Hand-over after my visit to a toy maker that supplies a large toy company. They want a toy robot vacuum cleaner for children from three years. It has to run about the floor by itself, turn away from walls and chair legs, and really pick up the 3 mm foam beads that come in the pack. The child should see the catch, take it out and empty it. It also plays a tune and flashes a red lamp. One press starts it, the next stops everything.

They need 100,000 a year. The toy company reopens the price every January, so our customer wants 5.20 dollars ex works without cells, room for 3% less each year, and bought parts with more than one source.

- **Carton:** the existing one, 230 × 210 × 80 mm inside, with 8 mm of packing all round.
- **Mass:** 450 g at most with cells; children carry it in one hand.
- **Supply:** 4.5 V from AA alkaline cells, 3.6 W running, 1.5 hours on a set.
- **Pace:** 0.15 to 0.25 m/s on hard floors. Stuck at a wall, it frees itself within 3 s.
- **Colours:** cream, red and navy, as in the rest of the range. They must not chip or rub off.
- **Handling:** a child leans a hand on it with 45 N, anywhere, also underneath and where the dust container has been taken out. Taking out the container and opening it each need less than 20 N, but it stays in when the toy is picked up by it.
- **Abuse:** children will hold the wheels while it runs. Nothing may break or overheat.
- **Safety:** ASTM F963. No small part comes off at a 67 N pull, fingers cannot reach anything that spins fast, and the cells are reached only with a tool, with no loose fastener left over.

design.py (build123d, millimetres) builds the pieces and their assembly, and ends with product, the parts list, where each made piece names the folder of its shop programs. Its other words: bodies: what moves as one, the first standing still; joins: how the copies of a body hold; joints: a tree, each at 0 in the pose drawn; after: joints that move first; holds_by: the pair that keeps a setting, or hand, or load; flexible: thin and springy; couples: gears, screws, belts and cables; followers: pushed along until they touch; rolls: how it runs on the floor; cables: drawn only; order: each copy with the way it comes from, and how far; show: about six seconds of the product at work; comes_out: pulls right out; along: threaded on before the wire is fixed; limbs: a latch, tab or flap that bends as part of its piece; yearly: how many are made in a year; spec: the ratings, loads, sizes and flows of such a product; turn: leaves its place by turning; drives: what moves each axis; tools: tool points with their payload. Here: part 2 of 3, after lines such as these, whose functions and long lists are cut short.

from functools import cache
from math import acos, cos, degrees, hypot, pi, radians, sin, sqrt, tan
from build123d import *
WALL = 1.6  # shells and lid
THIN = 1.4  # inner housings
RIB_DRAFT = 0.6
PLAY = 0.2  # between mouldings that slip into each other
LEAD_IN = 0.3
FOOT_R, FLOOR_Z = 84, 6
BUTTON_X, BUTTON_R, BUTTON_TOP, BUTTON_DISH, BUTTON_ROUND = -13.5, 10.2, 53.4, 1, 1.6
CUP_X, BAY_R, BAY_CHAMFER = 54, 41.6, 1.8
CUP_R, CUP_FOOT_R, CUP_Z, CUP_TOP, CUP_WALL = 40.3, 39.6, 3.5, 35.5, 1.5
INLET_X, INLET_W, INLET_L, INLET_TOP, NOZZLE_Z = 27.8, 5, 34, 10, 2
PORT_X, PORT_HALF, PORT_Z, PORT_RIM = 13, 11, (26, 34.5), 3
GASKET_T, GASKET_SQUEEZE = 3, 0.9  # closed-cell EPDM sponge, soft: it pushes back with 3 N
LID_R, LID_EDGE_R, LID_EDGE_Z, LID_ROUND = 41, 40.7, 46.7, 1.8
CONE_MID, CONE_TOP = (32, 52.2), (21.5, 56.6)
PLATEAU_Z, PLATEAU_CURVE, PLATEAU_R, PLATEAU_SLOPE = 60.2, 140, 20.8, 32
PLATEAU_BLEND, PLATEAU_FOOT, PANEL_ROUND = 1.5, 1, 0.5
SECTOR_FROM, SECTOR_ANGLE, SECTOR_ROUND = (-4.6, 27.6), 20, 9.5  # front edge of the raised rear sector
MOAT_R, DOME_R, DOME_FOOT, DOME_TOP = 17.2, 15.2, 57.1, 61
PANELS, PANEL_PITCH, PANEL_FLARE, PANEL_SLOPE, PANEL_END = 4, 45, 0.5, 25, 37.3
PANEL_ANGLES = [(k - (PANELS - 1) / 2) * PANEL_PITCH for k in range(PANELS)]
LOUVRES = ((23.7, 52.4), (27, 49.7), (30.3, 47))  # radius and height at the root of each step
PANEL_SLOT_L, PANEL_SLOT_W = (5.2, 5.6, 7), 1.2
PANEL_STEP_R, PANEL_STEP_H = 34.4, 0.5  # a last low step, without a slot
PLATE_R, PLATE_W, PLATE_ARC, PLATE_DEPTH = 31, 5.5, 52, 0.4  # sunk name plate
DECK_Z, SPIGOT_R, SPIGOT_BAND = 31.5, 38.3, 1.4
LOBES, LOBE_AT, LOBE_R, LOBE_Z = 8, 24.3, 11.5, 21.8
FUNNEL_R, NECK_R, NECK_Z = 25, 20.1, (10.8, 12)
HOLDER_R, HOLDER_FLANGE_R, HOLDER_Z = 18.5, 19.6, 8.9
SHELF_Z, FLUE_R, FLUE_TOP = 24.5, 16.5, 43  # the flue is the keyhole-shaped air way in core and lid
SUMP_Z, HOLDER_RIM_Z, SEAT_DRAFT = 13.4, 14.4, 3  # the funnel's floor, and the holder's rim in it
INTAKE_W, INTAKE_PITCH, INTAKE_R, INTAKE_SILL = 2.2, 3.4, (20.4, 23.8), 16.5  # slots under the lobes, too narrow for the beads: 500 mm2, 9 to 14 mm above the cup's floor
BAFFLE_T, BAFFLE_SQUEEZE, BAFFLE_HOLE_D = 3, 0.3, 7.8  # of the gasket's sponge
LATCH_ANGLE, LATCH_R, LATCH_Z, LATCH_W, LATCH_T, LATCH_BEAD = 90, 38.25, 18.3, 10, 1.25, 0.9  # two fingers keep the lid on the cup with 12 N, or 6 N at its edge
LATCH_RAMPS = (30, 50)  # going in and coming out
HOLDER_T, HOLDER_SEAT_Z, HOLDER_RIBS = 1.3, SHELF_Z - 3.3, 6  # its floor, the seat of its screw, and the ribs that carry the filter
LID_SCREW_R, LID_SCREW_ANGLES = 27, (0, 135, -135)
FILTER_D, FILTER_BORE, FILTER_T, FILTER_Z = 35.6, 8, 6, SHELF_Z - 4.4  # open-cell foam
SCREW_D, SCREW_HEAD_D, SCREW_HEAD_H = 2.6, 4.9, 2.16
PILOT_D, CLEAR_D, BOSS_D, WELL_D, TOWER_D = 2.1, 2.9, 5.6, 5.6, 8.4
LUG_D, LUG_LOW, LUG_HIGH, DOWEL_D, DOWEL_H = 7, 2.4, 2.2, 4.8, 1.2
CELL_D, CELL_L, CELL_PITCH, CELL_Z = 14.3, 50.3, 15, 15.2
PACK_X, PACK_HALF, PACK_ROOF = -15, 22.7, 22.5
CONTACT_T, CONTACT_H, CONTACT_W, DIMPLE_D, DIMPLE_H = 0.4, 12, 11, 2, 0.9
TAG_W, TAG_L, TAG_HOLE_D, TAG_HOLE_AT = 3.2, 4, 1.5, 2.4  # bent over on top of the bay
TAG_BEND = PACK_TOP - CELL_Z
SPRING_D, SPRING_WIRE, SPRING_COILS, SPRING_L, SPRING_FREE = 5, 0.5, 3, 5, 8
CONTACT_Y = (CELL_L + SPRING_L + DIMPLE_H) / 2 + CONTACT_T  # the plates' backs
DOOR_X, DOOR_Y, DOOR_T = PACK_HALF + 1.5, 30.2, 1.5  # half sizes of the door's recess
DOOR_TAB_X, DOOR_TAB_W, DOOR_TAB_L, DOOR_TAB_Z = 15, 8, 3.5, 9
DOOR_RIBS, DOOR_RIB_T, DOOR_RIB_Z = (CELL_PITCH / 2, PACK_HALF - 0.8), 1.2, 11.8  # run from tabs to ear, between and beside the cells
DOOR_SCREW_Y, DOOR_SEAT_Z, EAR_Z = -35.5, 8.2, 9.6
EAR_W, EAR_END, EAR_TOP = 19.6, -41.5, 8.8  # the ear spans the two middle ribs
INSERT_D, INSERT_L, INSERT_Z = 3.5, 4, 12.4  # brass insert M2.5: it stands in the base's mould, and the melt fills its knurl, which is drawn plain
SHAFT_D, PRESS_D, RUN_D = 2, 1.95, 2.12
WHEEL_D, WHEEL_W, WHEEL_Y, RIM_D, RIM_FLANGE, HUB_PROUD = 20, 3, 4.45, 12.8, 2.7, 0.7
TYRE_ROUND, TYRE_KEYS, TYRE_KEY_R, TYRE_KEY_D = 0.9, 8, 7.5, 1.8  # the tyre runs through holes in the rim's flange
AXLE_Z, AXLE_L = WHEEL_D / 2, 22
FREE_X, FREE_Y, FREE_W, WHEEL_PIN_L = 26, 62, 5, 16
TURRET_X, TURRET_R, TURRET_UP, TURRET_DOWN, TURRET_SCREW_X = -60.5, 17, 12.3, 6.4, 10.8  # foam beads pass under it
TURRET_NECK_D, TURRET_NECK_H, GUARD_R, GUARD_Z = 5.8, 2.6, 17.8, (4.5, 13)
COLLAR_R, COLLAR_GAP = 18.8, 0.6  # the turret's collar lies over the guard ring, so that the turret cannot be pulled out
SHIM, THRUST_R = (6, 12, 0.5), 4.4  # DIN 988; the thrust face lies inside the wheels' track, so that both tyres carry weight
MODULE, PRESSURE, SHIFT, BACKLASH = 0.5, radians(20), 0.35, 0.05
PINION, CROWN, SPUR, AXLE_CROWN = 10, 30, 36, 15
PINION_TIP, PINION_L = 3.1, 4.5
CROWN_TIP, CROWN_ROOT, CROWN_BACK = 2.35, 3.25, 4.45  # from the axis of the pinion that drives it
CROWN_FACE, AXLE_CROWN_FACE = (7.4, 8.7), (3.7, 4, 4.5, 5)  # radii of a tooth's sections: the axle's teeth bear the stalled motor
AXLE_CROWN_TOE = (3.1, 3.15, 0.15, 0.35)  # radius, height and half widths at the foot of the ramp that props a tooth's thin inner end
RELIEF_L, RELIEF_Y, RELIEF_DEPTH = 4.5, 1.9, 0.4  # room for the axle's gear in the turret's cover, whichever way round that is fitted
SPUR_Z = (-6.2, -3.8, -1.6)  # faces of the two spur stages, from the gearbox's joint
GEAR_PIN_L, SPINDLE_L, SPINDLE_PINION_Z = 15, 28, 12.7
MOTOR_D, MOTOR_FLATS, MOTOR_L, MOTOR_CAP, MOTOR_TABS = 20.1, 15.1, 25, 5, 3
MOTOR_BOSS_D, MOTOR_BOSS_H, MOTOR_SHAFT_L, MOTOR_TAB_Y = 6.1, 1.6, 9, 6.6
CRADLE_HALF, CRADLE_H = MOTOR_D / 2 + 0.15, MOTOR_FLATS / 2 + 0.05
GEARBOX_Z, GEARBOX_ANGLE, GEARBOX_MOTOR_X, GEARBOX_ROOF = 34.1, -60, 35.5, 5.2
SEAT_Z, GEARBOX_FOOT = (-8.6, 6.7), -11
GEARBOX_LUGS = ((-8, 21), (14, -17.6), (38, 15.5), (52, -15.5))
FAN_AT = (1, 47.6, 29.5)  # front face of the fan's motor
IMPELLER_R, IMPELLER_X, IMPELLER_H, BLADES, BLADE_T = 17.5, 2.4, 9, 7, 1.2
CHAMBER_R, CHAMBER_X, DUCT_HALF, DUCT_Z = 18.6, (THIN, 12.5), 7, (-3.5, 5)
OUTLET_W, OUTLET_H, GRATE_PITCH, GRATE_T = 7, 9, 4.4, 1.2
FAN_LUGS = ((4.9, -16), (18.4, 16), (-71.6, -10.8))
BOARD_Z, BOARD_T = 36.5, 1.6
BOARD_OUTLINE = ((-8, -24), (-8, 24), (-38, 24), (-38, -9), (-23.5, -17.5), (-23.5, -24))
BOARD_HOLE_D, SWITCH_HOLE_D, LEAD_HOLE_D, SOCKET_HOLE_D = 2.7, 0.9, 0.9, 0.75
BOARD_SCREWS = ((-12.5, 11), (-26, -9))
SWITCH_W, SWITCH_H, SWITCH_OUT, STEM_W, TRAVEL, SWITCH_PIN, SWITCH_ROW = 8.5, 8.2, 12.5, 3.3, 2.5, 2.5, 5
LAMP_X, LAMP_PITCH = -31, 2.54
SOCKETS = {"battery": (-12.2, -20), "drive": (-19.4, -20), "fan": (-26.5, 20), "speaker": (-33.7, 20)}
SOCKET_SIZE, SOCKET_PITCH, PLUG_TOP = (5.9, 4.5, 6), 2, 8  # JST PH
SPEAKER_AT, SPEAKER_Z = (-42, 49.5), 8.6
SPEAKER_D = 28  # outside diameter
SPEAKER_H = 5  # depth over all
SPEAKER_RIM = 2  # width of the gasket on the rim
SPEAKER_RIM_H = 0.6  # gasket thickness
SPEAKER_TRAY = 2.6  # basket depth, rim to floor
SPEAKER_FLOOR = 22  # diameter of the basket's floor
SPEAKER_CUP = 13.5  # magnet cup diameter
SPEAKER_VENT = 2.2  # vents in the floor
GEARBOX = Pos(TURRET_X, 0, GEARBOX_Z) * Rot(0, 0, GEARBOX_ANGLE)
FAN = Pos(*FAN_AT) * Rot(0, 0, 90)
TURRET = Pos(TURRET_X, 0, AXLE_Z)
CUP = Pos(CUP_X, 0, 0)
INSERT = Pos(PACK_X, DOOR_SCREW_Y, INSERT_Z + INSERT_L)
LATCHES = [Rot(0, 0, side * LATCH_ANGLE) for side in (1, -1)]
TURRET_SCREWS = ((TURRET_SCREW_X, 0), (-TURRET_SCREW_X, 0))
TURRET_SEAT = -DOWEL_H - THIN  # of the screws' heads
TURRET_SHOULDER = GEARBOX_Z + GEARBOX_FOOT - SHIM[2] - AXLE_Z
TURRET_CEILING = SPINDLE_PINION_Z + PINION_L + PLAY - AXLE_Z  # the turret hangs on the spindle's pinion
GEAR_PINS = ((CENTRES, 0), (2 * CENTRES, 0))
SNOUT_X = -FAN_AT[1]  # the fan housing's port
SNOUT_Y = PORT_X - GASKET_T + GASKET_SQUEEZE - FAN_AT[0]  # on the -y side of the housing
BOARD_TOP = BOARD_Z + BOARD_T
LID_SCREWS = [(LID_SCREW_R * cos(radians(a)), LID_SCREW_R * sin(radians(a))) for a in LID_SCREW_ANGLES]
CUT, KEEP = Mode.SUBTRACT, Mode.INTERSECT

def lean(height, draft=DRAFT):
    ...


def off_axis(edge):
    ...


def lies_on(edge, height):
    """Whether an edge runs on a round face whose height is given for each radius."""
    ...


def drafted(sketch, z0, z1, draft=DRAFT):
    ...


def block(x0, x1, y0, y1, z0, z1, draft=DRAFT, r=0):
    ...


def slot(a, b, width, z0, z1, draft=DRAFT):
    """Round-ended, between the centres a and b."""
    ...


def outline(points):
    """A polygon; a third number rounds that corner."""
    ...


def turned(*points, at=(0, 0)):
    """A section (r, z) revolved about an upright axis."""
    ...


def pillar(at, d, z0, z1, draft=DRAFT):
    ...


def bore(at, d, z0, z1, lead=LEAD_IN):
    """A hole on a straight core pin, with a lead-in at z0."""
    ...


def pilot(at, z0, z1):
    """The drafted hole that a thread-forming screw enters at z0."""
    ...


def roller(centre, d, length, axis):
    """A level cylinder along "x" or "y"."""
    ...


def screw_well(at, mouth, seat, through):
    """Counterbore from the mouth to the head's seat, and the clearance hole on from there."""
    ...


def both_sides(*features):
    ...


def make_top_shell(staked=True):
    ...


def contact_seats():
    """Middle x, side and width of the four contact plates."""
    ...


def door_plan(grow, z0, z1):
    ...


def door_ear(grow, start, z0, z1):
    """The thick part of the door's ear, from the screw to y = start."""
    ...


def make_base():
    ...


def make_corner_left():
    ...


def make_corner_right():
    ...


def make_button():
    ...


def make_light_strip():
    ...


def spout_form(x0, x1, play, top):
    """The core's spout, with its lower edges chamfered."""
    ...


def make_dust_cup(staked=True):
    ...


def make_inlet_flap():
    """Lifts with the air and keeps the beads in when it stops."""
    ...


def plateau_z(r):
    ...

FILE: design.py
def plateau(inset):
    """The raised ring and rear sector, with sloping sides."""
    foot, top = LID_EDGE_Z - LID_ROUND - inset / 2, plateau_z(PLATEAU_R)
    grow = lean(top - foot, PLATEAU_SLOPE) - inset / cos(radians(PLATEAU_SLOPE))
    a = radians(SECTOR_ANGLE)
    start = (SECTOR_FROM[0] + grow * cos(a), SECTOR_FROM[1] + grow * sin(a))
    near, far = [(start[0] - s * sin(a), start[1] + s * cos(a)) for s in (-20, 35)]
    with BuildSketch() as plan:
        Circle(PLATEAU_R + grow)
        Polygon(near, far, (-70, far[1]), (-70, -far[1]), (far[0], -far[1]), (near[0], -near[1]), align=None)
        fillet([v for v in plan.vertices() if abs(v.Y) > 10 and abs(hypot(v.X, v.Y) - PLATEAU_R - grow) < 0.01], SECTOR_ROUND - grow)
    return drafted(plan.sketch, foot, DOME_TOP + 0.5, PLATEAU_SLOPE)


def panels(inset):
    """The four sunk vent panels: flaring sides, and a floor of three louvre steps."""
    (first, high), (last, low) = LOUVRES[0], LOUVRES[-1]
    if inset:
        floor = [(first - 1 - inset, DOME_TOP), (first - inset, high - inset / 2), (last - 0.4 * inset, low - inset), (PANEL_STEP_R - inset, low - inset), (PANEL_STEP_R, low - inset - PANEL_STEP_H), (LID_R + 3, low - inset - PANEL_STEP_H)]
    else:
        treads = [p for (r, z), (r1, _) in zip(LOUVRES, LOUVRES[1:]) for p in ((r, z), (r1 - 0.3, z - 0.3))]
        sill = low - PANEL_STEP_H
        floor = [(first - 1.4, DOME_TOP), *treads, (last, low), (PANEL_STEP_R, low), (PANEL_STEP_R + 0.3, sill), (PANEL_END - PANEL_STEP_H, sill), (LID_R + 3, low + LID_R + 3 - PANEL_END)]
    with BuildPart() as panel:
        for r, bottom in ((first - 3.5, high - 1), (LID_R + 1, CUP_TOP)):
            half = [PANEL_FLARE * (r - first) + (z - low) * tan(radians(PANEL_SLOPE)) + 0.3 + 1.2 * inset for z in (bottom, PLATEAU_Z - 2)]
            with BuildSketch(Plane.YZ.offset(r)):
                Polygon((-half[0], bottom), (half[0], bottom), (half[1], PLATEAU_Z - 2), (-half[1], PLATEAU_Z - 2), align=None)
        loft(ruled=True)
        add(turned((0, 0), (LID_R + 3, 0), *reversed(floor), (0, DOME_TOP)).rotate(Axis.Z, 180), mode=CUT)
    return [panel.part.rotate(Axis.Z, angle) for angle in PANEL_ANGLES]


@cache
def lid_form(inset=0):
    low, edge = CUP_TOP - inset, (LID_EDGE_R - inset, LID_EDGE_Z - 0.6 * inset)
    skirt = (LID_R - inset + lean(inset, 1.5), low)
    rise = (edge[0] - skirt[0]) / (edge[1] - low)
    with BuildPart() as high:
        with BuildSketch(Plane.XZ):
            with BuildLine():
                brow, moat = LID_EDGE_R - 1.3 - 0.7 * inset, MOAT_R + 0.5 * inset
                eave = plateau_z(LID_EDGE_R) - 1.2 - 0.7 * inset
                Polyline((0, DOME_TOP - inset), (0, low), skirt, (skirt[0] + rise * (eave - low), eave), (brow, plateau_z(brow) - inset))
                RadiusArc((moat, plateau_z(moat) - inset), (brow, plateau_z(brow) - inset), PLATEAU_CURVE - inset)
                foot = (DOME_R - 0.3 * inset, DOME_FOOT - inset)
                Polyline((moat, plateau_z(moat) - inset), (DOME_R + 0.5 + 0.5 * inset, foot[1]), foot)
                height = DOME_TOP - DOME_FOOT
                RadiusArc((0, DOME_TOP - inset), foot, (foot[0] ** 2 + height**2) / (2 * height))
            make_face()
        revolve(axis=Axis.Z)
        add(plateau(inset), mode=KEEP)
    with BuildPart() as form:
        with BuildSketch(Plane.XZ):
            with BuildLine():
                top = (CONE_TOP[0] - 0.4 * inset, CONE_TOP[1] - inset)
                Polyline(top, (0, top[1]), (0, low), skirt, edge)
                ThreePointArc(edge, (CONE_MID[0] - 0.45 * inset, CONE_MID[1] - 0.9 * inset), top)
            make_face()
        revolve(axis=Axis.Z)
        add(high.part)
        if not inset:  # blends: the plateau's foot, the cone's rim, the plateau's top, and its brow at the back
            fillet([e for e in form.edges().filter_by(GeomType.BSPLINE) if e.length > 5 and (e @ 0.5).Z < DOME_FOOT], PLATEAU_FOOT)
            fillet([e for e in form.edges() if abs((e @ 0.5).Z - LID_EDGE_Z) < 0.01 and e.length > LID_R], LID_ROUND)
            for inner, outer in ((DOME_R, brow - 1), (brow - 1, LID_R)):
                fillet([e for e in form.edges() if lies_on(e, plateau_z) and e.length > 5 and inner < off_axis(e) < outer], PLATEAU_BLEND)
        add(panels(inset), mode=CUT)
        if not inset:
            cone = max(form.faces(), key=lambda face: len(face.inner_wires()))
            fillet([e for rim in cone.inner_wires() for e in rim.edges() if off_axis(e) > LOUVRES[0][0] + 1], PANEL_ROUND)
    return form.part


def flue(grow, z0, z1):
    """The air way from the filter to the port."""
    with BuildSketch() as plan:
        Circle(FLUE_R + grow)
        Rectangle(LID_R + 3, 2 * (PORT_HALF + grow), align=(Align.MAX, Align.CENTER))
    return drafted(plan.sketch, z0, z1, RIB_DRAFT)


def make_lid():
    with BuildPart() as lid:
        add(lid_form())
        add(block(PORT_X - CUP_X, PORT_X - CUP_X + 3, -PORT_HALF - 2, PORT_HALF + 2, CUP_TOP, PORT_Z[1] + PORT_RIM))  # flat seat of the gasket
        add(lid_form(WALL), mode=CUT)
        with BuildSketch(Plane.XY.offset(LID_EDGE_Z), mode=Mode.PRIVATE) as plate:
            SlotArc(Edge.make_circle(PLATE_R, start_angle=180 - PLATE_ARC / 2, end_angle=180 + PLATE_ARC / 2), PLATE_W)
        add(extrude(plate.sketch, 20, dir=(0, 0, 1), mode=Mode.PRIVATE) - lid_form(PLATE_DEPTH), mode=CUT)
        walls = flue(1.75, DOME_TOP, FLUE_TOP) - flue(0.35, FLUE_TOP, DOME_TOP)
        bosses = [pillar(at, BOSS_D + 0.3, DOME_TOP, FLUE_TOP, RIB_DRAFT) for at in LID_SCREWS]
        add([f & lid_form(WALL / 2) for f in (walls, *bosses)])
        add([pilot(at, FLUE_TOP, FLUE_TOP + (9.2 if at[0] > 0 else 11)) for at in LID_SCREWS], mode=CUT)
        with BuildSketch(Plane.XY.offset(FLUE_TOP)):
            for (r, _), length in zip(LOUVRES, PANEL_SLOT_L):
                middle, half = r + PANEL_SLOT_W / 2 + 0.05, degrees((length - PANEL_SLOT_W) / 2 / r)
                for angle in PANEL_ANGLES:
                    SlotArc(Edge.make_circle(middle, start_angle=angle - half, end_angle=angle + half), PANEL_SLOT_W)
        extrude(amount=15, mode=CUT)
    return lid.part


@cache
def core_form(inset=0):
    """Spigot, eight lobes and the funnel under them."""
    low, deck, side = LOBE_Z + inset, DECK_Z + inset, 1.12 * inset
    with BuildPart() as form:
        if inset:
            sump = SUMP_Z - CUP_WALL + inset
            foot = NECK_R + (FUNNEL_R - NECK_R) * (sump - NECK_Z[1]) / (LOBE_Z - NECK_Z[1])
            add(turned((0, sump), (foot - side, sump), (FUNNEL_R - side + inset / 2, low), (FUNNEL_R - side + inset / 2, deck), (SPIGOT_R - inset, deck), (SPIGOT_R - inset + 0.1, CUP_TOP + 1), (0, CUP_TOP + 1)))
        else:
            seal, band = CUP_R - CUP_WALL - 0.1, CUP_TOP - SPIGOT_BAND
            add(turned((0, NECK_Z[0]), (NECK_R - 0.1, NECK_Z[0]), (NECK_R, NECK_Z[1]), (FUNNEL_R, low), (FUNNEL_R, deck), (SPIGOT_R - 0.1, deck, 0.5), (SPIGOT_R, band - 0.5), (seal - 0.025, band), (seal, CUP_TOP), (0, CUP_TOP)))
        with PolarLocations(LOBE_AT, LOBES):
            add(turned((0, low), (LOBE_R - inset - 0.3, low, 2 - inset), (LOBE_R - inset, deck + 0.5), (0, deck + 0.5)))
    return form.part


def core_spout():
    return spout_form(PORT_X - CUP_X, -FUNNEL_R + 2, 0, CUP_TOP)


def core_channel():
    return flue(0.3, FLUE_TOP + 1, PORT_Z[0])


def core_pockets():
    """Cored from below: the filter holder's seat and the screw wells."""
    rim = HOLDER_RIM_Z + PLAY
    seat = turned((0, NECK_Z[0] - 1), (HOLDER_R + 0.4, NECK_Z[0] - 1), (HOLDER_R + 0.4, NECK_Z[0]), (HOLDER_R + PLAY, NECK_Z[0] + 0.5), (HOLDER_R + 0.15, rim), (HOLDER_R + 0.15 - lean(SHELF_Z - rim, SEAT_DRAFT), SHELF_Z), (0, SHELF_Z))
    return [seat, *(screw_well(at, NECK_Z[1], FLUE_TOP - WALL, FLUE_TOP) for at in LID_SCREWS)]


def latch_sector(section, width):
    with BuildPart() as feature:
        with BuildSketch(Plane.XZ):
            add(outline(section))
        revolve(axis=Axis.Z, revolution_arc=degrees(width / LATCH_R))
    return [place * feature.part.rotate(Axis.Z, -degrees(width / LATCH_R) / 2) for place in LATCHES]


def latch_face(z):
    return LATCH_R - lean(z - LATCH_Z, RIB_DRAFT + 0.1), z


def latch_fingers():
    """Hang from the deck, across the lid's middle; each bead has a gentle ramp below and a steep one above."""
    root, crest = latch_face(DECK_Z + 1), LATCH_R + LATCH_BEAD
    tip, back = LATCH_Z - 0.1 - (LATCH_BEAD + 0.3) / tan(radians(LATCH_RAMPS[0])), LATCH_Z + 0.1 + LATCH_BEAD / tan(radians(LATCH_RAMPS[1]))
    return latch_sector([root, (root[0] - LATCH_T, root[1]), (LATCH_R - LATCH_T + 0.1, tip), (LATCH_R - 0.3, tip), (crest, LATCH_Z - 0.1), (crest, LATCH_Z + 0.1), latch_face(back)], LATCH_W)


def latch_ways():
    """Let the mould's upper half reach the beads."""
    return latch_sector([latch_face(CUP_TOP + 1), latch_face(LATCH_Z), (CUP_R + 2, LATCH_Z), (CUP_R + 2, CUP_TOP + 1)], LATCH_W + 0.4)


def lead_rib():
    """Ramps out from the spigot's lower edge, and leads the core into the cup."""
    seal = CUP_R - CUP_WALL - 0.1
    with BuildPart() as rib:
        with BuildSketch(Plane.XZ):
            Polygon((SPIGOT_R - 1, DECK_Z + 0.2), (SPIGOT_R - 0.35, DECK_Z + 0.2), (seal - 0.05, DECK_Z + 2), (seal, CUP_TOP - 0.5), (SPIGOT_R - 1, CUP_TOP - 0.5), align=None)
        extrude(amount=0.7, both=True)
    return rib.part


def intake_slot(k):
    """The k-th slot from a lobe's middle. The three middle ones run on down the funnel."""
    y = k * INTAKE_PITCH
    start, end = sqrt(INTAKE_R[abs(k) > 1] ** 2 - y**2), LOBE_AT + sqrt((LOBE_R - 2.5) ** 2 - y**2)
    return block(start, end, y - INTAKE_W / 2, y + INTAKE_W / 2, LOBE_Z + CUP_WALL + 1, INTAKE_SILL, RIB_DRAFT, 0.5)


def intakes():
    """The air leaves the cup through the four lobes that hold neither a screw nor the spout, and beside the front screw."""
    free = [a for a in range(-180, 180, 360 // LOBES) if a not in (*LID_SCREW_ANGLES, -180)]
    return [intake_slot(k).rotate(Axis.Z, a) for a in free for k in range(-2, 3)] + [intake_slot(k) for k in (-2, 2)]


def make_core():
    with BuildPart() as core:
        add([core_form(), core_spout()])
        with PolarLocations(0, LOBES, 180 / LOBES):
            add(lead_rib())
        add(core_form(CUP_WALL), mode=CUT)
        add(latch_ways(), mode=CUT)
        add(latch_fingers())
        envelope = core_form(CUP_WALL / 2).fuse(pillar((0, 0), 2 * (LID_R - WALL - PLAY), CUP_TOP, FLUE_TOP, 1.5))
        foot, shelf = SUMP_Z - 0.5, SHELF_Z + CUP_WALL
        walls = flue(1.65, foot, FLUE_TOP) - flue(0.3, FLUE_TOP + 1, foot - 1)
        weir = pillar((0, 0), 2 * (HOLDER_R + CUP_WALL), foot, shelf, RIB_DRAFT) & flue(0.9, foot, FLUE_TOP)  # parts the filter's two sides, and its top is the shelf
        ties = [block(FLUE_R + 0.8, LID_SCREW_R, -0.7, 0.7, foot, shelf + 3, RIB_DRAFT).rotate(Axis.Z, a) for a in LID_SCREW_ANGLES]
        for feature in (walls, weir, *ties, *(pillar(at, TOWER_D + 0.6, foot, FLUE_TOP, RIB_DRAFT) for at in LID_SCREWS)):
            add(feature & envelope)
        add([core_channel(), *core_pockets(), *intakes()], mode=CUT)
        with BuildSketch(Plane.XY.offset(SHELF_Z - 1)):  # four windows over the filter
            Circle(FLUE_R - 1)
            Rectangle(2 * FLUE_R, 2, mode=CUT)
            Rectangle(2, 2 * FLUE_R, mode=CUT)
            Circle(FILTER_BORE / 2 + 1.5, mode=CUT)
        extrude(amount=CUP_WALL + 2, mode=CUT)
        foot = HOLDER_SEAT_Z + THIN  # boss of the filter holder's screw
        add([pillar((0, 0), BOSS_D + 0.2, SHELF_Z + 0.5, z) for z in (foot, foot + 10.6)])
        add(pilot((0, 0), foot, foot + 9.3), mode=CUT)
    return core.part


def holder_well():
    return screw_well((0, 0), HOLDER_Z - 1, HOLDER_SEAT_Z, HOLDER_SEAT_Z + THIN)


def make_filter_holder():
    """Closes the funnel, and its ribs hold the filter up against the core's shelf."""
    r, floor, top = HOLDER_R, HOLDER_Z + HOLDER_T, HOLDER_RIM_Z
    with BuildPart() as holder:
        add(turned((0, HOLDER_Z), (HOLDER_FLANGE_R, HOLDER_Z, 0.6), (HOLDER_FLANGE_R, NECK_Z[0]), (r + 0.05, NECK_Z[0]), (r, top - 0.4), (r - 0.3, top), (r - 1.25, top), (r - 1.4, floor), (0, floor)))
        with PolarLocations(0, HOLDER_RIBS):
            add(block(TOWER_D / 2 - 1, r - 0.9, -0.6, 0.6, floor - 0.5, FILTER_Z, RIB_DRAFT))
        add(pillar((0, 0), TOWER_D + 0.2, floor - 0.5, HOLDER_SEAT_Z + THIN))
        add(holder_well(), mode=CUT)
    return holder.part


def baffle_plan():
    """Fills the spigot round the flue, a little oversize."""
    with BuildSketch() as plan:
        Circle(SPIGOT_R - CUP_WALL + BAFFLE_SQUEEZE)
        Circle(FLUE_R + THIN - BAFFLE_SQUEEZE, mode=CUT)
        Rectangle(LID_R, 2 * (PORT_HALF + THIN - BAFFLE_SQUEEZE), align=(Align.MAX, Align.CENTER), mode=CUT)
        fillet(plan.vertices().filter_by(lambda v: v.X < 0), 0.5)
    return plan.sketch


def make_baffle():
    """Lies on the core's deck, and keeps the air of the lid's slots out of the suction."""
    with BuildPart() as baffle:
        with BuildSketch():
            add(baffle_plan())
            with Locations(*LID_SCREWS):
                Circle(BAFFLE_HOLE_D / 2, mode=CUT)
        extrude(amount=BAFFLE_T)
    return baffle.part


def make_filter():
    with BuildPart() as pad:
        with BuildSketch():
            Circle(FILTER_D / 2)
            Circle(FILTER_BORE / 2, mode=CUT)
        extrude(amount=FILTER_T)
    return pad.part


def make_port_gasket():
    with BuildPart() as gasket:
        with BuildSketch():
            RectangleRounded(2 * (PORT_HALF + PORT_RIM), PORT_Z[1] - PORT_Z[0] + 2 * PORT_RIM, 1)
            RectangleRounded(2 * PORT_HALF, PORT_Z[1] - PORT_Z[0], 1, mode=CUT)
        extrude(amount=GASKET_T)
    return gasket.part




def involute(angle):
    return tan(angle) - angle


def tooth_half(teeth, shift, r):
    """Half the angle that a tooth spans at radius r."""
    pitch_r = MODULE * teeth / 2
    thick = MODULE * (pi / 2 + 2 * shift * tan(PRESSURE)) - BACKLASH
    return thick / (2 * pitch_r) + involute(PRESSURE) - involute(acos(min(pitch_r * cos(PRESSURE) / r, 1)))


def toothed(teeth, z0, z1):
    """Involute spur teeth. A pinion has a tooth on +x, a wheel a gap."""
    pinion, pitch_r = teeth == PINION, MODULE * teeth / 2
    shift = SHIFT if pinion else -SHIFT
    root, base = pitch_r + MODULE * (shift - 1.25), pitch_r * cos(PRESSURE)
    tip = PINION_TIP if pinion else pitch_r + MODULE * (1 + shift)
    radii = (base, base + 0.4 * (tip - base), tip)
    polar = lambda r, a: (r * cos(a), r * sin(a))
    with BuildSketch() as plan:
        with BuildLine():
            for k in range(teeth):
                middle, step = 2 * pi * (k + (0 if pinion else 0.5)) / teeth, 2 * pi / teeth
                up, down = ([polar(r, middle + side * tooth_half(teeth, shift, r)) for r in radii] for side in (-1, 1))
                foot = tooth_half(teeth, shift, base)
                ThreePointArc(*up)
                Line(up[2], down[2])
                ThreePointArc(*down)
                Polyline(down[0], polar(root, middle + foot), polar(root, middle + step - foot), polar(base, middle + step - foot))
        make_face()
    return drafted(plan.sketch, z0, z1, 0)


def crown_section(teeth, r):
    """Radius, height of the tip, and half widths at tip and root of a face gear's tooth: its flanks open with the radius."""
    rolling = r * PINION / teeth
    flank = acos(MODULE * PINION / 2 * cos(PRESSURE) / rolling)
    half = pi * r / teeth - rolling * tooth_half(PINION, SHIFT, rolling) - BACKLASH
    return r, CROWN_TIP, *(min(half + (z - rolling) * tan(flank), 0.44 * 2 * pi * r / teeth) for z in (CROWN_TIP, CROWN_ROOT + 0.05))


def crown_wheel(teeth, radii, *toe):
    """A face gear above a pinion whose axis lies in z = 0. A gap lies on +x."""
    with BuildPart() as tooth:
        for r, top, tip, root in (*toe, *(crown_section(teeth, r) for r in radii)):
            with BuildSketch(Plane.YZ.offset(r)):
                Polygon((-tip, top), (tip, top), (root, CROWN_ROOT + 0.05), (-root, CROWN_ROOT + 0.05), align=None)
        loft(ruled=True)
    with BuildPart() as wheel:
        add(pillar((0, 0), 2 * radii[-1] + 0.3, CROWN_ROOT, CROWN_BACK, 0))
        with PolarLocations(0, teeth, 180 / teeth):
            add(tooth.part)
    return wheel.part


def shaft_bore(z0, z1, d=PRESS_D):
    lead = 0.15
    return turned((0, z0), (d / 2 + lead, z0), (d / 2, z0 + lead), (d / 2, z1 - lead), (d / 2 + lead, z1), (0, z1))


def make_pinion():
    with BuildPart() as gear:
        add(toothed(PINION, 0, PINION_L))
        add(shaft_bore(0, PINION_L), mode=CUT)
    return gear.part


def make_crown_gear():
    low = SPUR_Z[1] + 0.05
    with BuildPart() as gear:
        add([crown_wheel(CROWN, CROWN_FACE), toothed(PINION, low, CROWN_ROOT + 0.5)])
        add(shaft_bore(low, CROWN_BACK), mode=CUT)
    return gear.part


def make_spur_gear():
    with BuildPart() as gear:
        add([toothed(PINION, SPUR_Z[0], SPUR_Z[1] + 0.5), toothed(SPUR, SPUR_Z[1] + 0.2, SPUR_Z[2])])
        add(shaft_bore(SPUR_Z[0], SPUR_Z[2]), mode=CUT)
    return gear.part


def make_spindle_gear():
    with BuildPart() as gear:
        add([toothed(SPUR, SPUR_Z[0], SPUR_Z[1] - 0.2), pillar((0, 0), 3.8, SPUR_Z[1] - 0.5, SPUR_Z[2] + 0.5)])
        add(shaft_bore(SPUR_Z[0], SPUR_Z[2] + 0.5), mode=CUT)
    return gear.part


def make_axle_gear():
    """The wheels are pressed home against its back and the end of its hub."""
    with BuildPart() as gear:
        add([crown_wheel(AXLE_CROWN, AXLE_CROWN_FACE, AXLE_CROWN_TOE), pillar((0, 0), 4.4, CROWN_ROOT + 0.5, -WHEEL_Y)])
        add(shaft_bore(-WHEEL_Y, CROWN_BACK), mode=CUT)
    return gear.part


def steel_shaft(length):
    with BuildPart() as shaft:
        Cylinder(SHAFT_D / 2, length, align=(Align.CENTER, Align.CENTER, Align.MIN))
        chamfer(shaft.edges().filter_by(GeomType.CIRCLE), 0.25)
    return shaft.part


def make_wheel_pin():
    return steel_shaft(WHEEL_PIN_L)


def make_gear_pin():
    return steel_shaft(GEAR_PIN_L)


def make_spindle():
    return steel_shaft(SPINDLE_L)


def make_axle():
    return steel_shaft(AXLE_L)


def wheel(tread, width, hub_l, bore_d):
    """Rim and hub on a middle web."""
    r, hub, web = tread[0][0], 2.3, (width / 2 - 0.6, width / 2 + 0.6)
    with BuildPart() as part:
        add(turned((0, 0), (hub - 0.05, 0), (hub, web[0]), (r - 1.25, web[0]), (r - 1.2, 0), *tread, (r - 1.2, width), (r - 1.25, web[1]), (hub, web[1]), (hub - 0.05, hub_l), (0, hub_l)))
        add(shaft_bore(0, hub_l, bore_d), mode=CUT)
    return part.part


def tyre_seat(r):
    """A flange round the middle carries the tyre."""
    middle = WHEEL_W / 2
    return [(r - 0.02, 0), (r, middle - 0.6), (r + RIM_FLANGE, middle - 0.4), (r + RIM_FLANGE, middle + 0.4), (r, middle + 0.6), (r - 0.02, WHEEL_W)]


def tyre_keys():
    """Plugs of the tyre that fill the flange's holes."""
    turns = [2 * pi * (k + 0.5) / TYRE_KEYS for k in range(TYRE_KEYS)]
    return [pillar((TYRE_KEY_R * cos(a), TYRE_KEY_R * sin(a)), TYRE_KEY_D, WHEEL_W / 2 - 0.7, WHEEL_W / 2 + 0.7, 0) for a in turns]


def make_drive_wheel():
    """Its hub stands out, so that the tyre never meets the turret."""
    with BuildPart() as keyed:
        add(wheel(tyre_seat(RIM_D / 2), WHEEL_W, WHEEL_W + HUB_PROUD, PRESS_D))
        add(tyre_keys(), mode=CUT)
    return keyed.part


def make_free_wheel():
    r = WHEEL_D / 2
    return wheel([(r - 0.04, 0, 0.6), (r, FREE_W / 2), (r - 0.04, FREE_W, 0.6)], FREE_W, FREE_W, SHAFT_D + PLAY)


def make_tyre():
    """Moulded onto the rim and through its flange."""
    with BuildPart() as tyre:
        add(turned((WHEEL_D / 2, 0, TYRE_ROUND), (WHEEL_D / 2, WHEEL_W, TYRE_ROUND), *reversed(tyre_seat(RIM_D / 2))))
        add(tyre_keys())
    return tyre.part


# Turret, about the crossing of its two axes


def turret_room(way, depth):
    """The inside of one half, less the walls that carry the axle."""
    with BuildPart() as room:
        add(pillar((0, 0), 2 * (TURRET_R - THIN), -way, way * (depth - THIN)))
        wall = WHEEL_Y + WHEEL_W + HUB_PROUD + PLAY
        add([block(-1.9, 1.9, side * (wall - 0.1), side * TURRET_R, way * depth, -way * 1.5, RIB_DRAFT) for side in (1, -1)], mode=CUT)
    return room.part


def axle_seat():
    return roller((0, 0, 0), RUN_D, AXLE_L + 2 * 0.1, "y")


def make_turret():
    neck, top = TURRET_NECK_D / 2, TURRET_SHOULDER + SHIM[2] + TURRET_NECK_H
    with BuildPart() as turret:
        ring = [(THRUST_R + 0.3, TURRET_UP), (THRUST_R, TURRET_SHOULDER), (neck + 0.02, TURRET_SHOULDER)]  # carries the washer
        low = GUARD_Z[1] + COLLAR_GAP - AXLE_Z
        collar = [(TURRET_R, low), (COLLAR_R, low), (COLLAR_R - 0.03, low + THIN), (TURRET_R - 0.05, low + THIN)]  # the mould parts at its lower face
        add(turned((0, 0), (TURRET_R - 0.05, 0), *collar, (TURRET_R - 0.2, TURRET_UP, 1.5), *ring, (neck - 0.01, top - LEAD_IN), (neck - LEAD_IN, top), (0, top)))
        add(turret_room(1, TURRET_UP), mode=CUT)
        add([pillar((0, 0), 4.8, TURRET_UP - 1, TURRET_CEILING), *(pillar(at, BOSS_D + 0.2, TURRET_UP - 1, 0, RIB_DRAFT) for at in TURRET_SCREWS)])
        add([pillar(at, DOWEL_D, 0, -DOWEL_H, 5) for at in TURRET_SCREWS])
        add([axle_seat(), bore((0, 0), RUN_D, TURRET_CEILING, top, 0.15), *(pilot(at, -DOWEL_H, TURRET_UP - THIN - 0.5) for at in TURRET_SCREWS)], mode=CUT)
    return turret.part


def turret_wells():
    return [screw_well(at, -TURRET_DOWN - 1, TURRET_SEAT, -DOWEL_H) for at in TURRET_SCREWS]


def make_turret_cover():
    with BuildPart() as cover:
        add(turned((0, 0), (TURRET_R, 0), (TURRET_R - 0.15, -TURRET_DOWN, 2), (0, -TURRET_DOWN)))
        add(turret_room(-1, TURRET_DOWN), mode=CUT)
        add([pillar(at, TOWER_D - 0.2, -TURRET_DOWN + 1, 0) for at in TURRET_SCREWS])
        add([axle_seat(), *turret_wells(), *(pillar(at, DOWEL_D + PLAY, 0.1, -DOWEL_H, 5) for at in TURRET_SCREWS)], mode=CUT)
        with BuildSketch(Plane.XY.offset(-TURRET_DOWN)):  # the wheels' windows
            with GridLocations(0, 2 * WHEEL_Y + WHEEL_W, 1, 2):
                RectangleRounded(WHEEL_D - 1.4, WHEEL_W + 2 * HUB_PROUD, 0.5)
        extrude(amount=THIN + 0.5, mode=CUT)
        floor = THIN - TURRET_DOWN
        add(both_sides(block(-RELIEF_L / 2, RELIEF_L / 2, RELIEF_Y, WHEEL_Y, floor + 0.1, floor - RELIEF_DEPTH)), mode=CUT)
    return cover.part


# Gearbox and fan housing: two halves each, way = 1 above the joint and -1 below


def cradle(x, way):
    """Room of a 130 motor whose front face lies at x: can, boss and terminals."""
    can = block(x - 0.08, x + MOTOR_L + 0.15, -CRADLE_HALF, CRADLE_HALF, -way, way * CRADLE_H, RIB_DRAFT)
    tabs = block(x + MOTOR_L - 1, x + MOTOR_L + THIN + 0.6, -MOTOR_TAB_Y - 1.5, MOTOR_TAB_Y + 1.5, -way, way * (MOTOR_BOSS_D / 2 + 0.4))
    return [can, tabs, roller((x - 0.8, 0, 0), MOTOR_BOSS_D + 0.1, 2 * THIN, "x")]


def motor_box(x, way):
    return block(x - THIN, x + MOTOR_L + THIN + 0.1, -CRADLE_HALF - THIN, CRADLE_HALF + THIN, 0, way * (CRADLE_H + THIN), r=1.5)


def lugs(places, roots, way):
    """Ears for the screws; the upper half's have dowels."""
    ears = [slot(root, at, LUG_D, 0, LUG_HIGH if way > 0 else -LUG_LOW, 2) for at, root in zip(places, roots)]
    return ears + [pillar(at, DOWEL_D, 0.1, -DOWEL_H, 5) for at in places if way > 0]


def lug_holes(places, way):
    return [pillar(at, CLEAR_D, -3, 3, 0) for at in places] + [pillar(at, DOWEL_D + PLAY, 0.1, -DOWEL_H - 0.1, 5) for at in places if way < 0]


def gearbox_rooms(way):
    depth = GEARBOX_ROOF if way > 0 else -CRADLE_H
    with BuildPart() as gears:
        add(slot((0, 0), (GEARBOX_MOTOR_X, 0), 2 * CRADLE_HALF, -way, depth, RIB_DRAFT))
        add(block(GEARBOX_MOTOR_X - THIN - 0.1, 80, -20, 20, way * 9, -way * 2, RIB_DRAFT), mode=CUT)
    return [gears.part, *cradle(GEARBOX_MOTOR_X, way)]


def gearbox_half(way):
    depth, pins = (GEARBOX_ROOF, ((0, 0), *GEAR_PINS)) if way > 0 else (-CRADLE_H, GEAR_PINS)
    face, seat = (CROWN_BACK + 0.25, SEAT_Z[1]) if way > 0 else (SPUR_Z[0] - PLAY, SEAT_Z[0])
    with BuildPart() as half:
        add([slot((0, 0), (GEARBOX_MOTOR_X, 0), 2 * (CRADLE_HALF + THIN - 0.05), 0, depth + way * THIN), motor_box(GEARBOX_MOTOR_X, way)])
        add(lugs(GEARBOX_LUGS, [(max(x, 0), y / abs(y) * 7) for x, y in GEARBOX_LUGS], way))
        add([*gearbox_rooms(way), *lug_holes(GEARBOX_LUGS, way)], mode=CUT)
        add([pillar(at, 4.6, seat + way, face, 0) for at in pins])  # blind bearings of the shafts
        if way < 0:  # socket of the turret's neck, and over it the spindle's own lower bearing
            socket = GEARBOX_FOOT + TURRET_NECK_H + PLAY
            add([pillar((0, 0), 2 * THRUST_R, depth - 0.5, GEARBOX_FOOT), pillar((0, 0), 4.6, depth - 0.5, face, 0)])
            add([bore((0, 0), TURRET_NECK_D + PLAY, GEARBOX_FOOT, socket), shaft_bore(socket, face, RUN_D)], mode=CUT)
        add([bore(at, RUN_D, face, seat, 0.2) for at in pins], mode=CUT)
    return half.part


def make_gearbox_case():
    return gearbox_half(-1)


def make_gearbox_cover():
    return gearbox_half(1)


def fan_chamber(grow, way, start):
    with BuildPart() as chamber:
        add(roller((-7, 0, 0), 2 * (CHAMBER_R + grow), 30, "x"))
        add(block(-CHAMBER_X[1] - grow - 0.2, -CHAMBER_X[0] + grow + 0.05, -25, 25, start, way * 25, RIB_DRAFT), mode=KEEP)
    return chamber.part


def fan_rooms(way):
    """Chamber with its radial outlets, duct, grated port and motor."""
    depth, middle = DUCT_Z[way > 0], -sum(CHAMBER_X) / 2
    duct = block(SNOUT_X - PORT_HALF, -CHAMBER_X[1] + 1, -DUCT_HALF, DUCT_HALF, -way, depth, r=1)
    grate = [block(x - (GRATE_PITCH - GRATE_T) / 2, x + (GRATE_PITCH - GRATE_T) / 2, -SNOUT_Y - 0.5, -DUCT_HALF + 1, -way, depth) for x in (SNOUT_X + k * GRATE_PITCH for k in range(-2, 3))]
    outlets = block(middle - OUTLET_W / 2, middle + OUTLET_W / 2, -CHAMBER_R - 2.5, CHAMBER_R + 2.5, -way, way * OUTLET_H, 2)
    return [fan_chamber(0, way, -way), duct, *grate, outlets, *cradle(0, way)]


def fan_half(way):
    depth = DUCT_Z[way > 0]
    with BuildPart() as half:
        add([fan_chamber(THIN, way, 0), motor_box(0, way), block(SNOUT_X - PORT_HALF - THIN, -CHAMBER_X[1], -DUCT_HALF - THIN, DUCT_HALF + THIN, 0, depth + way * THIN, r=1)])
        add(block(SNOUT_X - PORT_HALF - PORT_RIM, SNOUT_X + PORT_HALF + PORT_RIM, -SNOUT_Y, -DUCT_HALF - 1, 0, depth + way * (PORT_RIM if way > 0 else THIN + 0.2)))  # the gasket's seat
        add(lugs(FAN_LUGS, [(max(x, SNOUT_X - PORT_HALF + 2), y / abs(y) * 4.5) for x, y in FAN_LUGS], way))
        add([*fan_rooms(way), *lug_holes(FAN_LUGS, way)], mode=CUT)
    return half.part


def make_fan_case():
    return fan_half(-1)


def make_fan_cover():
    return fan_half(1)

def make_impeller():
    """Backward-curved blades on a back plate."""
    plate, hub = 1.2, MOTOR_SHAFT_L - IMPELLER_X
    with BuildSketch() as blade:
        with BuildLine(mode=Mode.PRIVATE):
            line = RadiusArc((6, 0), (IMPELLER_R * 0.82, IMPELLER_R * 0.48), -14)
        SlotArc(line, BLADE_T)
    with BuildPart() as impeller:
        add([pillar((0, 0), 2 * IMPELLER_R, 0, plate, 2), pillar((0, 0), 5, plate - 0.5, hub)])
        with PolarLocations(0, BLADES):
            add(drafted(blade.sketch, plate - 0.2, IMPELLER_H, RIB_DRAFT))
        add(shaft_bore(0, hub), mode=CUT)
    return impeller.part




def make_battery_door():
    top, at = FLOOR_Z + DOOR_T, (PACK_X, DOOR_SCREW_Y)
    with BuildPart() as door:
        add(door_plan(-PLAY, FLOOR_Z, top))
        end = CONTACT_Y - 2 - PLAY
        add([door_ear(0, -end, top - 0.5, EAR_TOP), pillar(at, TOWER_D, top - 0.5, EAR_Z)])
        add([block(x - DOOR_RIB_T / 2, x + DOOR_RIB_T / 2, -end - 0.05, end, top - 0.5, DOOR_RIB_Z, RIB_DRAFT) for x in (PACK_X + side * r for r in DOOR_RIBS for side in (1, -1))])
        add([block(PACK_X - PACK_HALF + 1, PACK_X + PACK_HALF - 1, y - 0.6, y + 0.6, top - 0.5, CELL_Z - 7.3) for y in (-14, 14)])  # ribs under the cells
        for x in (PACK_X - DOOR_TAB_X, PACK_X + DOOR_TAB_X):
            with BuildSketch(Plane.YZ.offset(x)):
                root, under = DOOR_Y - PLAY, FLOOR_Z + WALL + 0.1
                Polygon((root - 1.4, top - 0.5), (root, top - 0.5), (root, under), (root + DOOR_TAB_L, under), (root + DOOR_TAB_L, DOOR_TAB_Z - 0.3), (root + 1, DOOR_TAB_Z - 0.1), (root - 1.3, DOOR_TAB_Z - 0.3), align=None)
            extrude(amount=DOOR_TAB_W / 2, both=True)
        add(screw_well(at, FLOOR_Z - 1, DOOR_SEAT_Z, EAR_Z + 1), mode=CUT)
    return door.part


def contact_outline(width, end):
    x, y = width / 2 - PLAY, CONTACT_H / 2
    side = [(x, -y, 0.8), (x, y, 0.8), (TAG_W / 2, y), (TAG_W / 2, end, 1) if end > TAG_BEND else (TAG_W / 2, end)]
    return side + [(-a, *rest) for a, *rest in reversed(side)]


def on_flat_tag(distance):
    """Where a point that far past the bend lies before bending."""
    return TAG_BEND + pi / 4 * CONTACT_T + distance


def contact(width, dimples, bent):
    """Slides up its T-slot; the tag is then bent over, and holds it there."""
    with BuildPart() as plate:
        with BuildSketch():
            add(outline(contact_outline(width, TAG_BEND if bent else on_flat_tag(TAG_L))))
            with Locations((0, on_flat_tag(TAG_HOLE_AT))):
                Circle(TAG_HOLE_D / 2, mode=CUT)
        extrude(amount=CONTACT_T)
        if bent:
            revolve(plate.faces().sort_by(Axis.Y)[-1], Axis((0, TAG_BEND, 0), (-1, 0, 0)), 90)
            with BuildSketch(Plane.XZ.offset(-TAG_BEND - CONTACT_T)):
                add(outline([(-TAG_W / 2, -TAG_L, 1), (TAG_W / 2, -TAG_L, 1), (TAG_W / 2, 0), (-TAG_W / 2, 0)]))
                with Locations((0, -TAG_HOLE_AT)):
                    Circle(TAG_HOLE_D / 2, mode=CUT)
            extrude(amount=CONTACT_T)
        add([pillar((x, 0), DIMPLE_D + 2 * DIMPLE_H, CONTACT_T, CONTACT_T + DIMPLE_H, 45) for x in dimples])
        add([pillar((x, 0), DIMPLE_D + 2 * DIMPLE_H, 0, DIMPLE_H, 45) for x in dimples], mode=CUT)
    return plate.part


def make_bridge_contact(bent=True):
    return contact(CONTACT_W + CELL_PITCH, (-CELL_PITCH / 2, CELL_PITCH / 2), bent)


def make_end_contact(bent=True):
    return contact(CONTACT_W, (0,), bent)


def make_contact_spring():
    """The room that its coils take up when fitted."""
    with BuildPart() as spring:
        with BuildSketch():
            Circle(SPRING_D / 2)
            Circle(SPRING_D / 2 - SPRING_WIRE, mode=CUT)
        extrude(amount=SPRING_L)
    return spring.part


def board_outline():
    return outline([(*p, 1) for p in BOARD_OUTLINE])


def make_board():
    with BuildPart() as board:
        with BuildSketch():
            add(board_outline())
            with Locations(*BOARD_SCREWS):
                Circle(BOARD_HOLE_D / 2, mode=CUT)
            with Locations((BUTTON_X, 0)), GridLocations(SWITCH_PIN, SWITCH_ROW, 3, 2):
                Circle(SWITCH_HOLE_D / 2, mode=CUT)
            with Locations((LAMP_X, 0)), GridLocations(LAMP_PITCH, 0, 2, 1):
                Circle(LEAD_HOLE_D / 2, mode=CUT)
            with Locations(*SOCKETS.values()), GridLocations(SOCKET_PITCH, 0, 2, 1):
                Circle(SOCKET_HOLE_D / 2, mode=CUT)
        extrude(amount=BOARD_T)
    return board.part




def motor_section(d, z0, z1):
    with BuildSketch() as plan:
        Circle(d / 2)
        Rectangle(d + 1, MOTOR_FLATS + d - MOTOR_D, mode=KEEP)
    return drafted(plan.sketch, z0, z1, 0)


def make_motor():
    """Size 130: the front face on z = 0, the shaft toward +z."""
    with BuildPart() as motor:
        add(motor_section(MOTOR_D, MOTOR_CAP - MOTOR_L, 0))
        fillet(motor.faces().sort_by(Axis.Z)[-1].edges(), 0.9)
        add(motor_section(MOTOR_D - 1, -MOTOR_L, MOTOR_CAP - MOTOR_L))  # end cap
        add(pillar((0, 0), MOTOR_BOSS_D, -MOTOR_L - MOTOR_TABS / 2, MOTOR_BOSS_H, 0))
        add(pillar((0, 0), SHAFT_D + 0.04, -2.6, MOTOR_BOSS_H, 0), mode=CUT)
        with Locations((-MOTOR_TAB_Y, 0, -MOTOR_L), (MOTOR_TAB_Y, 0, -MOTOR_L)):
            Box(0.4, 2, MOTOR_TABS, align=(Align.CENTER, Align.CENTER, Align.MAX))
    return motor.part


def make_motor_shaft():
    return turned((0, -2.5), (SHAFT_D / 2, -2.5), (SHAFT_D / 2, MOTOR_SHAFT_L - 0.2), (SHAFT_D / 2 - 0.2, MOTOR_SHAFT_L), (0, MOTOR_SHAFT_L))


def make_switch():
    with BuildPart() as body:
        add(block(-SWITCH_W / 2, SWITCH_W / 2, -SWITCH_W / 2, SWITCH_W / 2, 0, SWITCH_H, 0))
        chamfer(body.faces().sort_by(Axis.Z)[-1].edges(), 0.3)
        with Locations((0, 0, SWITCH_H)):
            Box(STEM_W + 0.2, STEM_W + 0.2, 3, mode=CUT)
        with Locations((0, 0, SWITCH_H - 0.7)):  # room for the stem's foot
            Box(STEM_W + 1.2, STEM_W + 1.2, TRAVEL + 1.1, align=(Align.CENTER, Align.CENTER, Align.MAX), mode=CUT)
        with GridLocations(SWITCH_PIN, SWITCH_ROW, 3, 2), Locations((0, 0, -1.25)):
            Box(0.6, 0.3, 4.5)
    return body.part


def make_switch_stem():
    with BuildPart() as stem:
        with Locations((0, 0, SWITCH_H - 1.75)):
            Box(STEM_W + 1, STEM_W + 1, 1, align=(Align.CENTER, Align.CENTER, Align.MIN))
            Box(STEM_W, STEM_W, SWITCH_OUT - SWITCH_H + 1.75, align=(Align.CENTER, Align.CENTER, Align.MIN))
        chamfer(stem.faces().sort_by(Axis.Z)[-1].edges(), 0.3)
    return stem.part


def make_lamp():
    with BuildPart() as lamp:
        add(turned((0, 0), (1.9, 0), (1.9, 1), (1.5, 1), (1.5, 5.2, 1.45), (0, 5.2)))
        with GridLocations(LAMP_PITCH, 0, 2, 1):
            Box(0.5, 0.5, 4, align=(Align.CENTER, Align.CENTER, Align.MAX))
    return lamp.part


def plug_nose(play):
    """The part of a JST PH plug that enters the socket, with its key."""
    x, y, floor = SOCKET_SIZE[0] / 2 - 0.6 + play, SOCKET_SIZE[1] / 2 - 0.6 + play, 1.5
    return [block(-x, x, -y, y, floor, SOCKET_SIZE[2], 0), block(-0.8 - play, 0.8 + play, 0, SOCKET_SIZE[1] / 2, floor + 1, SOCKET_SIZE[2], 0)]


def make_socket():
    with BuildPart() as socket:
        Box(*SOCKET_SIZE, align=(Align.CENTER, Align.CENTER, Align.MIN))
        add(plug_nose(0), mode=CUT)
        with GridLocations(SOCKET_PITCH, 0, 2, 1):
            Box(0.5, 0.5, 3.4, align=(Align.CENTER, Align.CENTER, Align.MAX))
    return socket.part


def make_plug():
    with BuildPart() as plug:
        add(plug_nose(0.015))
        with Locations((0, 0, SOCKET_SIZE[2])):
            Box(*SOCKET_SIZE[:2], PLUG_TOP - SOCKET_SIZE[2], align=(Align.CENTER, Align.CENTER, Align.MIN))
    return plug.part


def make_speaker_basket():
    a, b, g = SPEAKER_D / 2 - SPEAKER_RIM - 0.8, SPEAKER_FLOOR / 2, -SPEAKER_RIM_H
    with BuildPart() as basket:
        with BuildSketch(Plane.XZ):  # 0.5 mm sheet, pressed to a tray with a flat rim
            with BuildLine():
                Polyline((0, -SPEAKER_TRAY), (b, -SPEAKER_TRAY), (a, g), (SPEAKER_D / 2, g), (SPEAKER_D / 2, g - 0.5), (a + 0.5, g - 0.5), (b + 0.4, -SPEAKER_TRAY - 0.5), (0, -SPEAKER_TRAY - 0.5), close=True)
            make_face()
        revolve(axis=Axis.Z)
        with PolarLocations((SPEAKER_CUP + SPEAKER_FLOOR) / 4, 6):
            Cylinder(SPEAKER_VENT / 2, 100, mode=Mode.SUBTRACT)
        with Locations((0, 0, -SPEAKER_H)):
            Cylinder(SPEAKER_CUP / 2, SPEAKER_H - SPEAKER_TRAY, align=(Align.CENTER, Align.CENTER, Align.MIN))  # the magnet in its cup
        fillet(basket.edges().group_by(Axis.Z)[0], 0.5)
    return basket.part


def make_speaker_cone():
    a, g, c = SPEAKER_D / 2 - SPEAKER_RIM, -SPEAKER_RIM_H, SPEAKER_CUP * 0.36
    roll, low = 0.07 * SPEAKER_D, -SPEAKER_TRAY + 0.6
    with BuildPart() as cone:
        with BuildSketch(Plane.XZ):  # rim, roll, cone and dome: one curve drawn twice, 0.25 mm apart
            with BuildLine():
                for up in (0, 0.25):
                    Line((a - 0.02, g + up), (a - 0.8, g + up))
                    ThreePointArc((a - 0.8, g + up), (a - 0.8 - roll / 2, g + up + 0.1 * roll), (a - 0.8 - roll, g + up))
                    Line((a - 0.8 - roll, g + up), (c, low + up))
                    ThreePointArc((c, low + up), (c / 2, low + up + 0.19 * c), (0, low + up + 0.25 * c))
                Line((a - 0.02, g), (a - 0.02, g + 0.25))
                Line((0, low + 0.25 * c), (0, low + 0.25 * c + 0.25))
            make_face()
        revolve(axis=Axis.Z)
    return cone.part


def make_speaker_gasket():
    with BuildPart() as gasket:
        Cylinder(SPEAKER_D / 2, SPEAKER_RIM_H, align=(Align.CENTER, Align.CENTER, Align.MAX))
        Cylinder(SPEAKER_D / 2 - SPEAKER_RIM, SPEAKER_RIM_H, align=(Align.CENTER, Align.CENTER, Align.MAX), mode=Mode.SUBTRACT)
    return gasket.part


def make_speaker_terminals():
    wide = (SPEAKER_FLOOR - SPEAKER_CUP) / 2 - 0.6
    with BuildPart() as terminals:
        with Locations((0, -(SPEAKER_FLOOR + SPEAKER_CUP) / 4, -SPEAKER_TRAY - 0.5)):
            Box(SPEAKER_CUP * 0.38, wide, 0.6, align=(Align.CENTER, Align.CENTER, Align.MAX))
        with Locations((-SPEAKER_CUP * 0.1, -(SPEAKER_FLOOR + SPEAKER_CUP) / 4, -SPEAKER_TRAY - 1.1), (SPEAKER_CUP * 0.1, -(SPEAKER_FLOOR + SPEAKER_CUP) / 4, -SPEAKER_TRAY - 1.1)):
            Cylinder(min(wide, SPEAKER_CUP * 0.2) * 0.4, 0.2, align=(Align.CENTER, Align.CENTER, Align.MAX))  # solder
    return terminals.part


def make_cell():
    r = CELL_D / 2
    return turned((0, 0), (r - 0.4, 0), (r, 0.5), (r, CELL_L - 1.7), (r - 0.4, CELL_L - 1.2), (2.55, CELL_L - 1.2), (2.55, CELL_L), (0, CELL_L))


def pan_screw(d, length, head_d, head_h, point):
    with BuildPart() as screw:
        add(turned((0, -length), (d / 2 - point[0], -length), (d / 2, point[1] - length), (d / 2, 0), (head_d / 2, 0), (head_d / 2, head_h, 0.45 * head_h), (0, head_h)))
        with BuildSketch(Plane.XY.offset(head_h)):  # cross recess
            Rectangle(d, 0.6)
            Rectangle(0.6, d)
        extrude(amount=-0.6 * head_h, mode=CUT)
    return screw.part


def make_screw(length):
    return pan_screw(SCREW_D, length, SCREW_HEAD_D, SCREW_HEAD_H, (0.4 * SCREW_D, 0.8 * SCREW_D))


def make_door_screw():
    """ISO 7045 M2.5 x 8."""
    return pan_screw(2.5, 8, 5, 2.1, (0.3, 0.3))


def make_door_insert():
    return turned((1.25, -INSERT_L), (INSERT_D / 2, -INSERT_L), (INSERT_D / 2, 0), (1.25, 0))


def washer(bore_d, d, thick):
    return turned((bore_d / 2, 0), (d / 2, 0), (d / 2, thick), (bore_d / 2, thick))


# Places in the product

LEVEL = Rot(0, -90, 0)  # a motor's shaft toward -x
CROSSWISE = Rot(-90, 0, 0)  # an axis toward +y
DRIVE_MOTOR = GEARBOX * Pos(GEARBOX_MOTOR_X, 0, 0) * LEVEL * Rot(0, 0, 90)
FAN_MOTOR = FAN * LEVEL * Rot(0, 0, 90)
WHEEL_PLACES = [TURRET * Rot(0, 0, turn) * Pos(0, WHEEL_Y, 0) * CROSSWISE for turn in (0, 180)]
CELL_WAYS = [(PACK_X + k * CELL_PITCH, way) for k, way in ((-1, 1), (0, -1), (1, 1))]  # where each plus pole points
CELL_FOOT = CONTACT_Y - CONTACT_T - SPRING_L
CONTACTS = [Pos(x, side * CONTACT_Y, CELL_Z) * Rot(0, 0, 90 - 90 * side) * Rot(90, 0, 0) for x, side, _ in contact_seats()]
UPSIDE_DOWN = Rot(0, 180, 0)
SPEAKER = Pos(*SPEAKER_AT, SPEAKER_Z) * UPSIDE_DOWN
MOTOR_GAP = 2.2  # between a motor's front and its pinion

if __name__ == "__main__":
    motor, motor_shaft, pinion, gear_pin, wheel_pin, tyre, free_wheel = make_motor(), make_motor_shaft(), make_pinion(), make_gear_pin(), make_wheel_pin(), make_tyre(), make_free_wheel()
    bridge_contact, end_contact, spring, cell, socket, plug = make_bridge_contact(), make_end_contact(), make_contact_spring(), make_cell(), make_socket(), make_plug()
    drive_wheel, long_screw, short_screw = make_drive_wheel(), make_screw(12), make_screw(10)
    assembly = Compound(children=[
        Location() * make_base(),  # Base-1
        Location() * make_top_shell(),  # Top shell-1
        Location() * make_corner_left(),  # Corner left-1
        Location() * make_corner_right(),  # Corner right-1
        Pos(BUTTON_X, 0, 0) * make_button(),  # Button-1
        Location() * make_light_strip(),  # Light strip-1
        CUP * make_dust_cup(),  # Dust cup-1
        Pos(0, 0, INLET_TOP) * make_inlet_flap(),  # Inlet flap-1
        CUP * make_lid(),  # Lid-1
        CUP * make_core(),  # Core-1
        CUP * make_filter_holder(),  # Filter holder-1
        CUP * Pos(0, 0, FILTER_Z) * make_filter(),  # Filter-1
        CUP * Pos(0, 0, DECK_Z + CUP_WALL) * make_baffle(),  # Baffle-1
        Pos(FAN_AT[0] + SNOUT_Y, 0, sum(PORT_Z) / 2) * Plane.YZ.location * make_port_gasket(),  # Port gasket-1
        FAN * make_fan_case(),  # Fan case-1
        FAN * make_fan_cover(),  # Fan cover-1
        FAN * Pos(-IMPELLER_X, 0, 0) * LEVEL * make_impeller(),  # Impeller-1
        *[place * motor for place in (DRIVE_MOTOR, FAN_MOTOR)],  # Motor
        *[place * motor_shaft for place in (DRIVE_MOTOR, FAN_MOTOR)],  # Motor shaft
        GEARBOX * make_gearbox_case(),  # Gearbox case-1
        GEARBOX * make_gearbox_cover(),  # Gearbox cover-1
        GEARBOX * Pos(GEARBOX_MOTOR_X - MOTOR_GAP, 0, 0) * LEVEL * pinion,  # Pinion-1
        Pos(TURRET_X, 0, SPINDLE_PINION_Z) * Rot(0, 0, 90) * pinion,  # Pinion-2
        GEARBOX * Pos(*GEAR_PINS[1]) * make_crown_gear(),  # Crown gear-1
        GEARBOX * Pos(*GEAR_PINS[0]) * make_spur_gear(),  # Spur gear-1
        GEARBOX * make_spindle_gear(),  # Spindle gear-1
        *[GEARBOX * Pos(*at, SEAT_Z[0] + 0.1) * gear_pin for at in GEAR_PINS],  # Gear pin
        *[Pos(FREE_X, side * FREE_Y - WHEEL_PIN_L / 2, AXLE_Z) * CROSSWISE * wheel_pin for side in (1, -1)],  # Wheel pin
        GEARBOX * Pos(0, 0, SEAT_Z[1] - PLAY - SPINDLE_L) * make_spindle(),  # Spindle-1
        TURRET * Pos(0, 0, TURRET_SHOULDER) * washer(*SHIM),  # Thrust washer-1
        TURRET * make_turret(),  # Turret-1
        TURRET * make_turret_cover(),  # Turret cover-1
        TURRET * Pos(0, -AXLE_L / 2, 0) * CROSSWISE * make_axle(),  # Axle-1
        TURRET * CROSSWISE * Rot(0, 0, -90) * make_axle_gear(),  # Axle gear-1
        *[place * drive_wheel for place in WHEEL_PLACES],  # Drive wheel
        *[place * tyre for place in WHEEL_PLACES],  # Tyre
        *[Pos(FREE_X, side * FREE_Y - FREE_W / 2, AXLE_Z) * CROSSWISE * free_wheel for side in (1, -1)],  # Free wheel
        Location() * make_battery_door(),  # Battery door-1
        Pos(PACK_X, DOOR_SCREW_Y, DOOR_SEAT_Z) * UPSIDE_DOWN * make_door_screw(),  # Door screw-1
        Pos(PACK_X, DOOR_SCREW_Y, EAR_Z) * washer(2.46, 5.5, 0.5),  # Retaining washer-1
        INSERT * make_door_insert(),  # Door insert-1
        *[place * bridge_contact for place in CONTACTS[:2]],  # Bridge contact
        *[place * end_contact for place in CONTACTS[2:]],  # End contact
        *[Pos(x, -way * CELL_FOOT, CELL_Z) * Rot(90 * way, 0, 0) * spring for x, way in CELL_WAYS],  # Contact spring
        *[Pos(x, -way * CELL_FOOT, CELL_Z) * Rot(-90 * way, 0, 0) * cell for x, way in CELL_WAYS],  # Cell
        Pos(0, 0, BOARD_Z) * make_board(),  # Board-1
        Pos(BUTTON_X, 0, BOARD_TOP) * make_switch(),  # Switch-1
        Pos(BUTTON_X, 0, BOARD_TOP) * make_switch_stem(),  # Switch stem-1
        Pos(LAMP_X, 0, BOARD_TOP) * make_lamp(),  # Lamp-1
        *[Pos(*at, BOARD_TOP) * socket for at in SOCKETS.values()],  # Socket
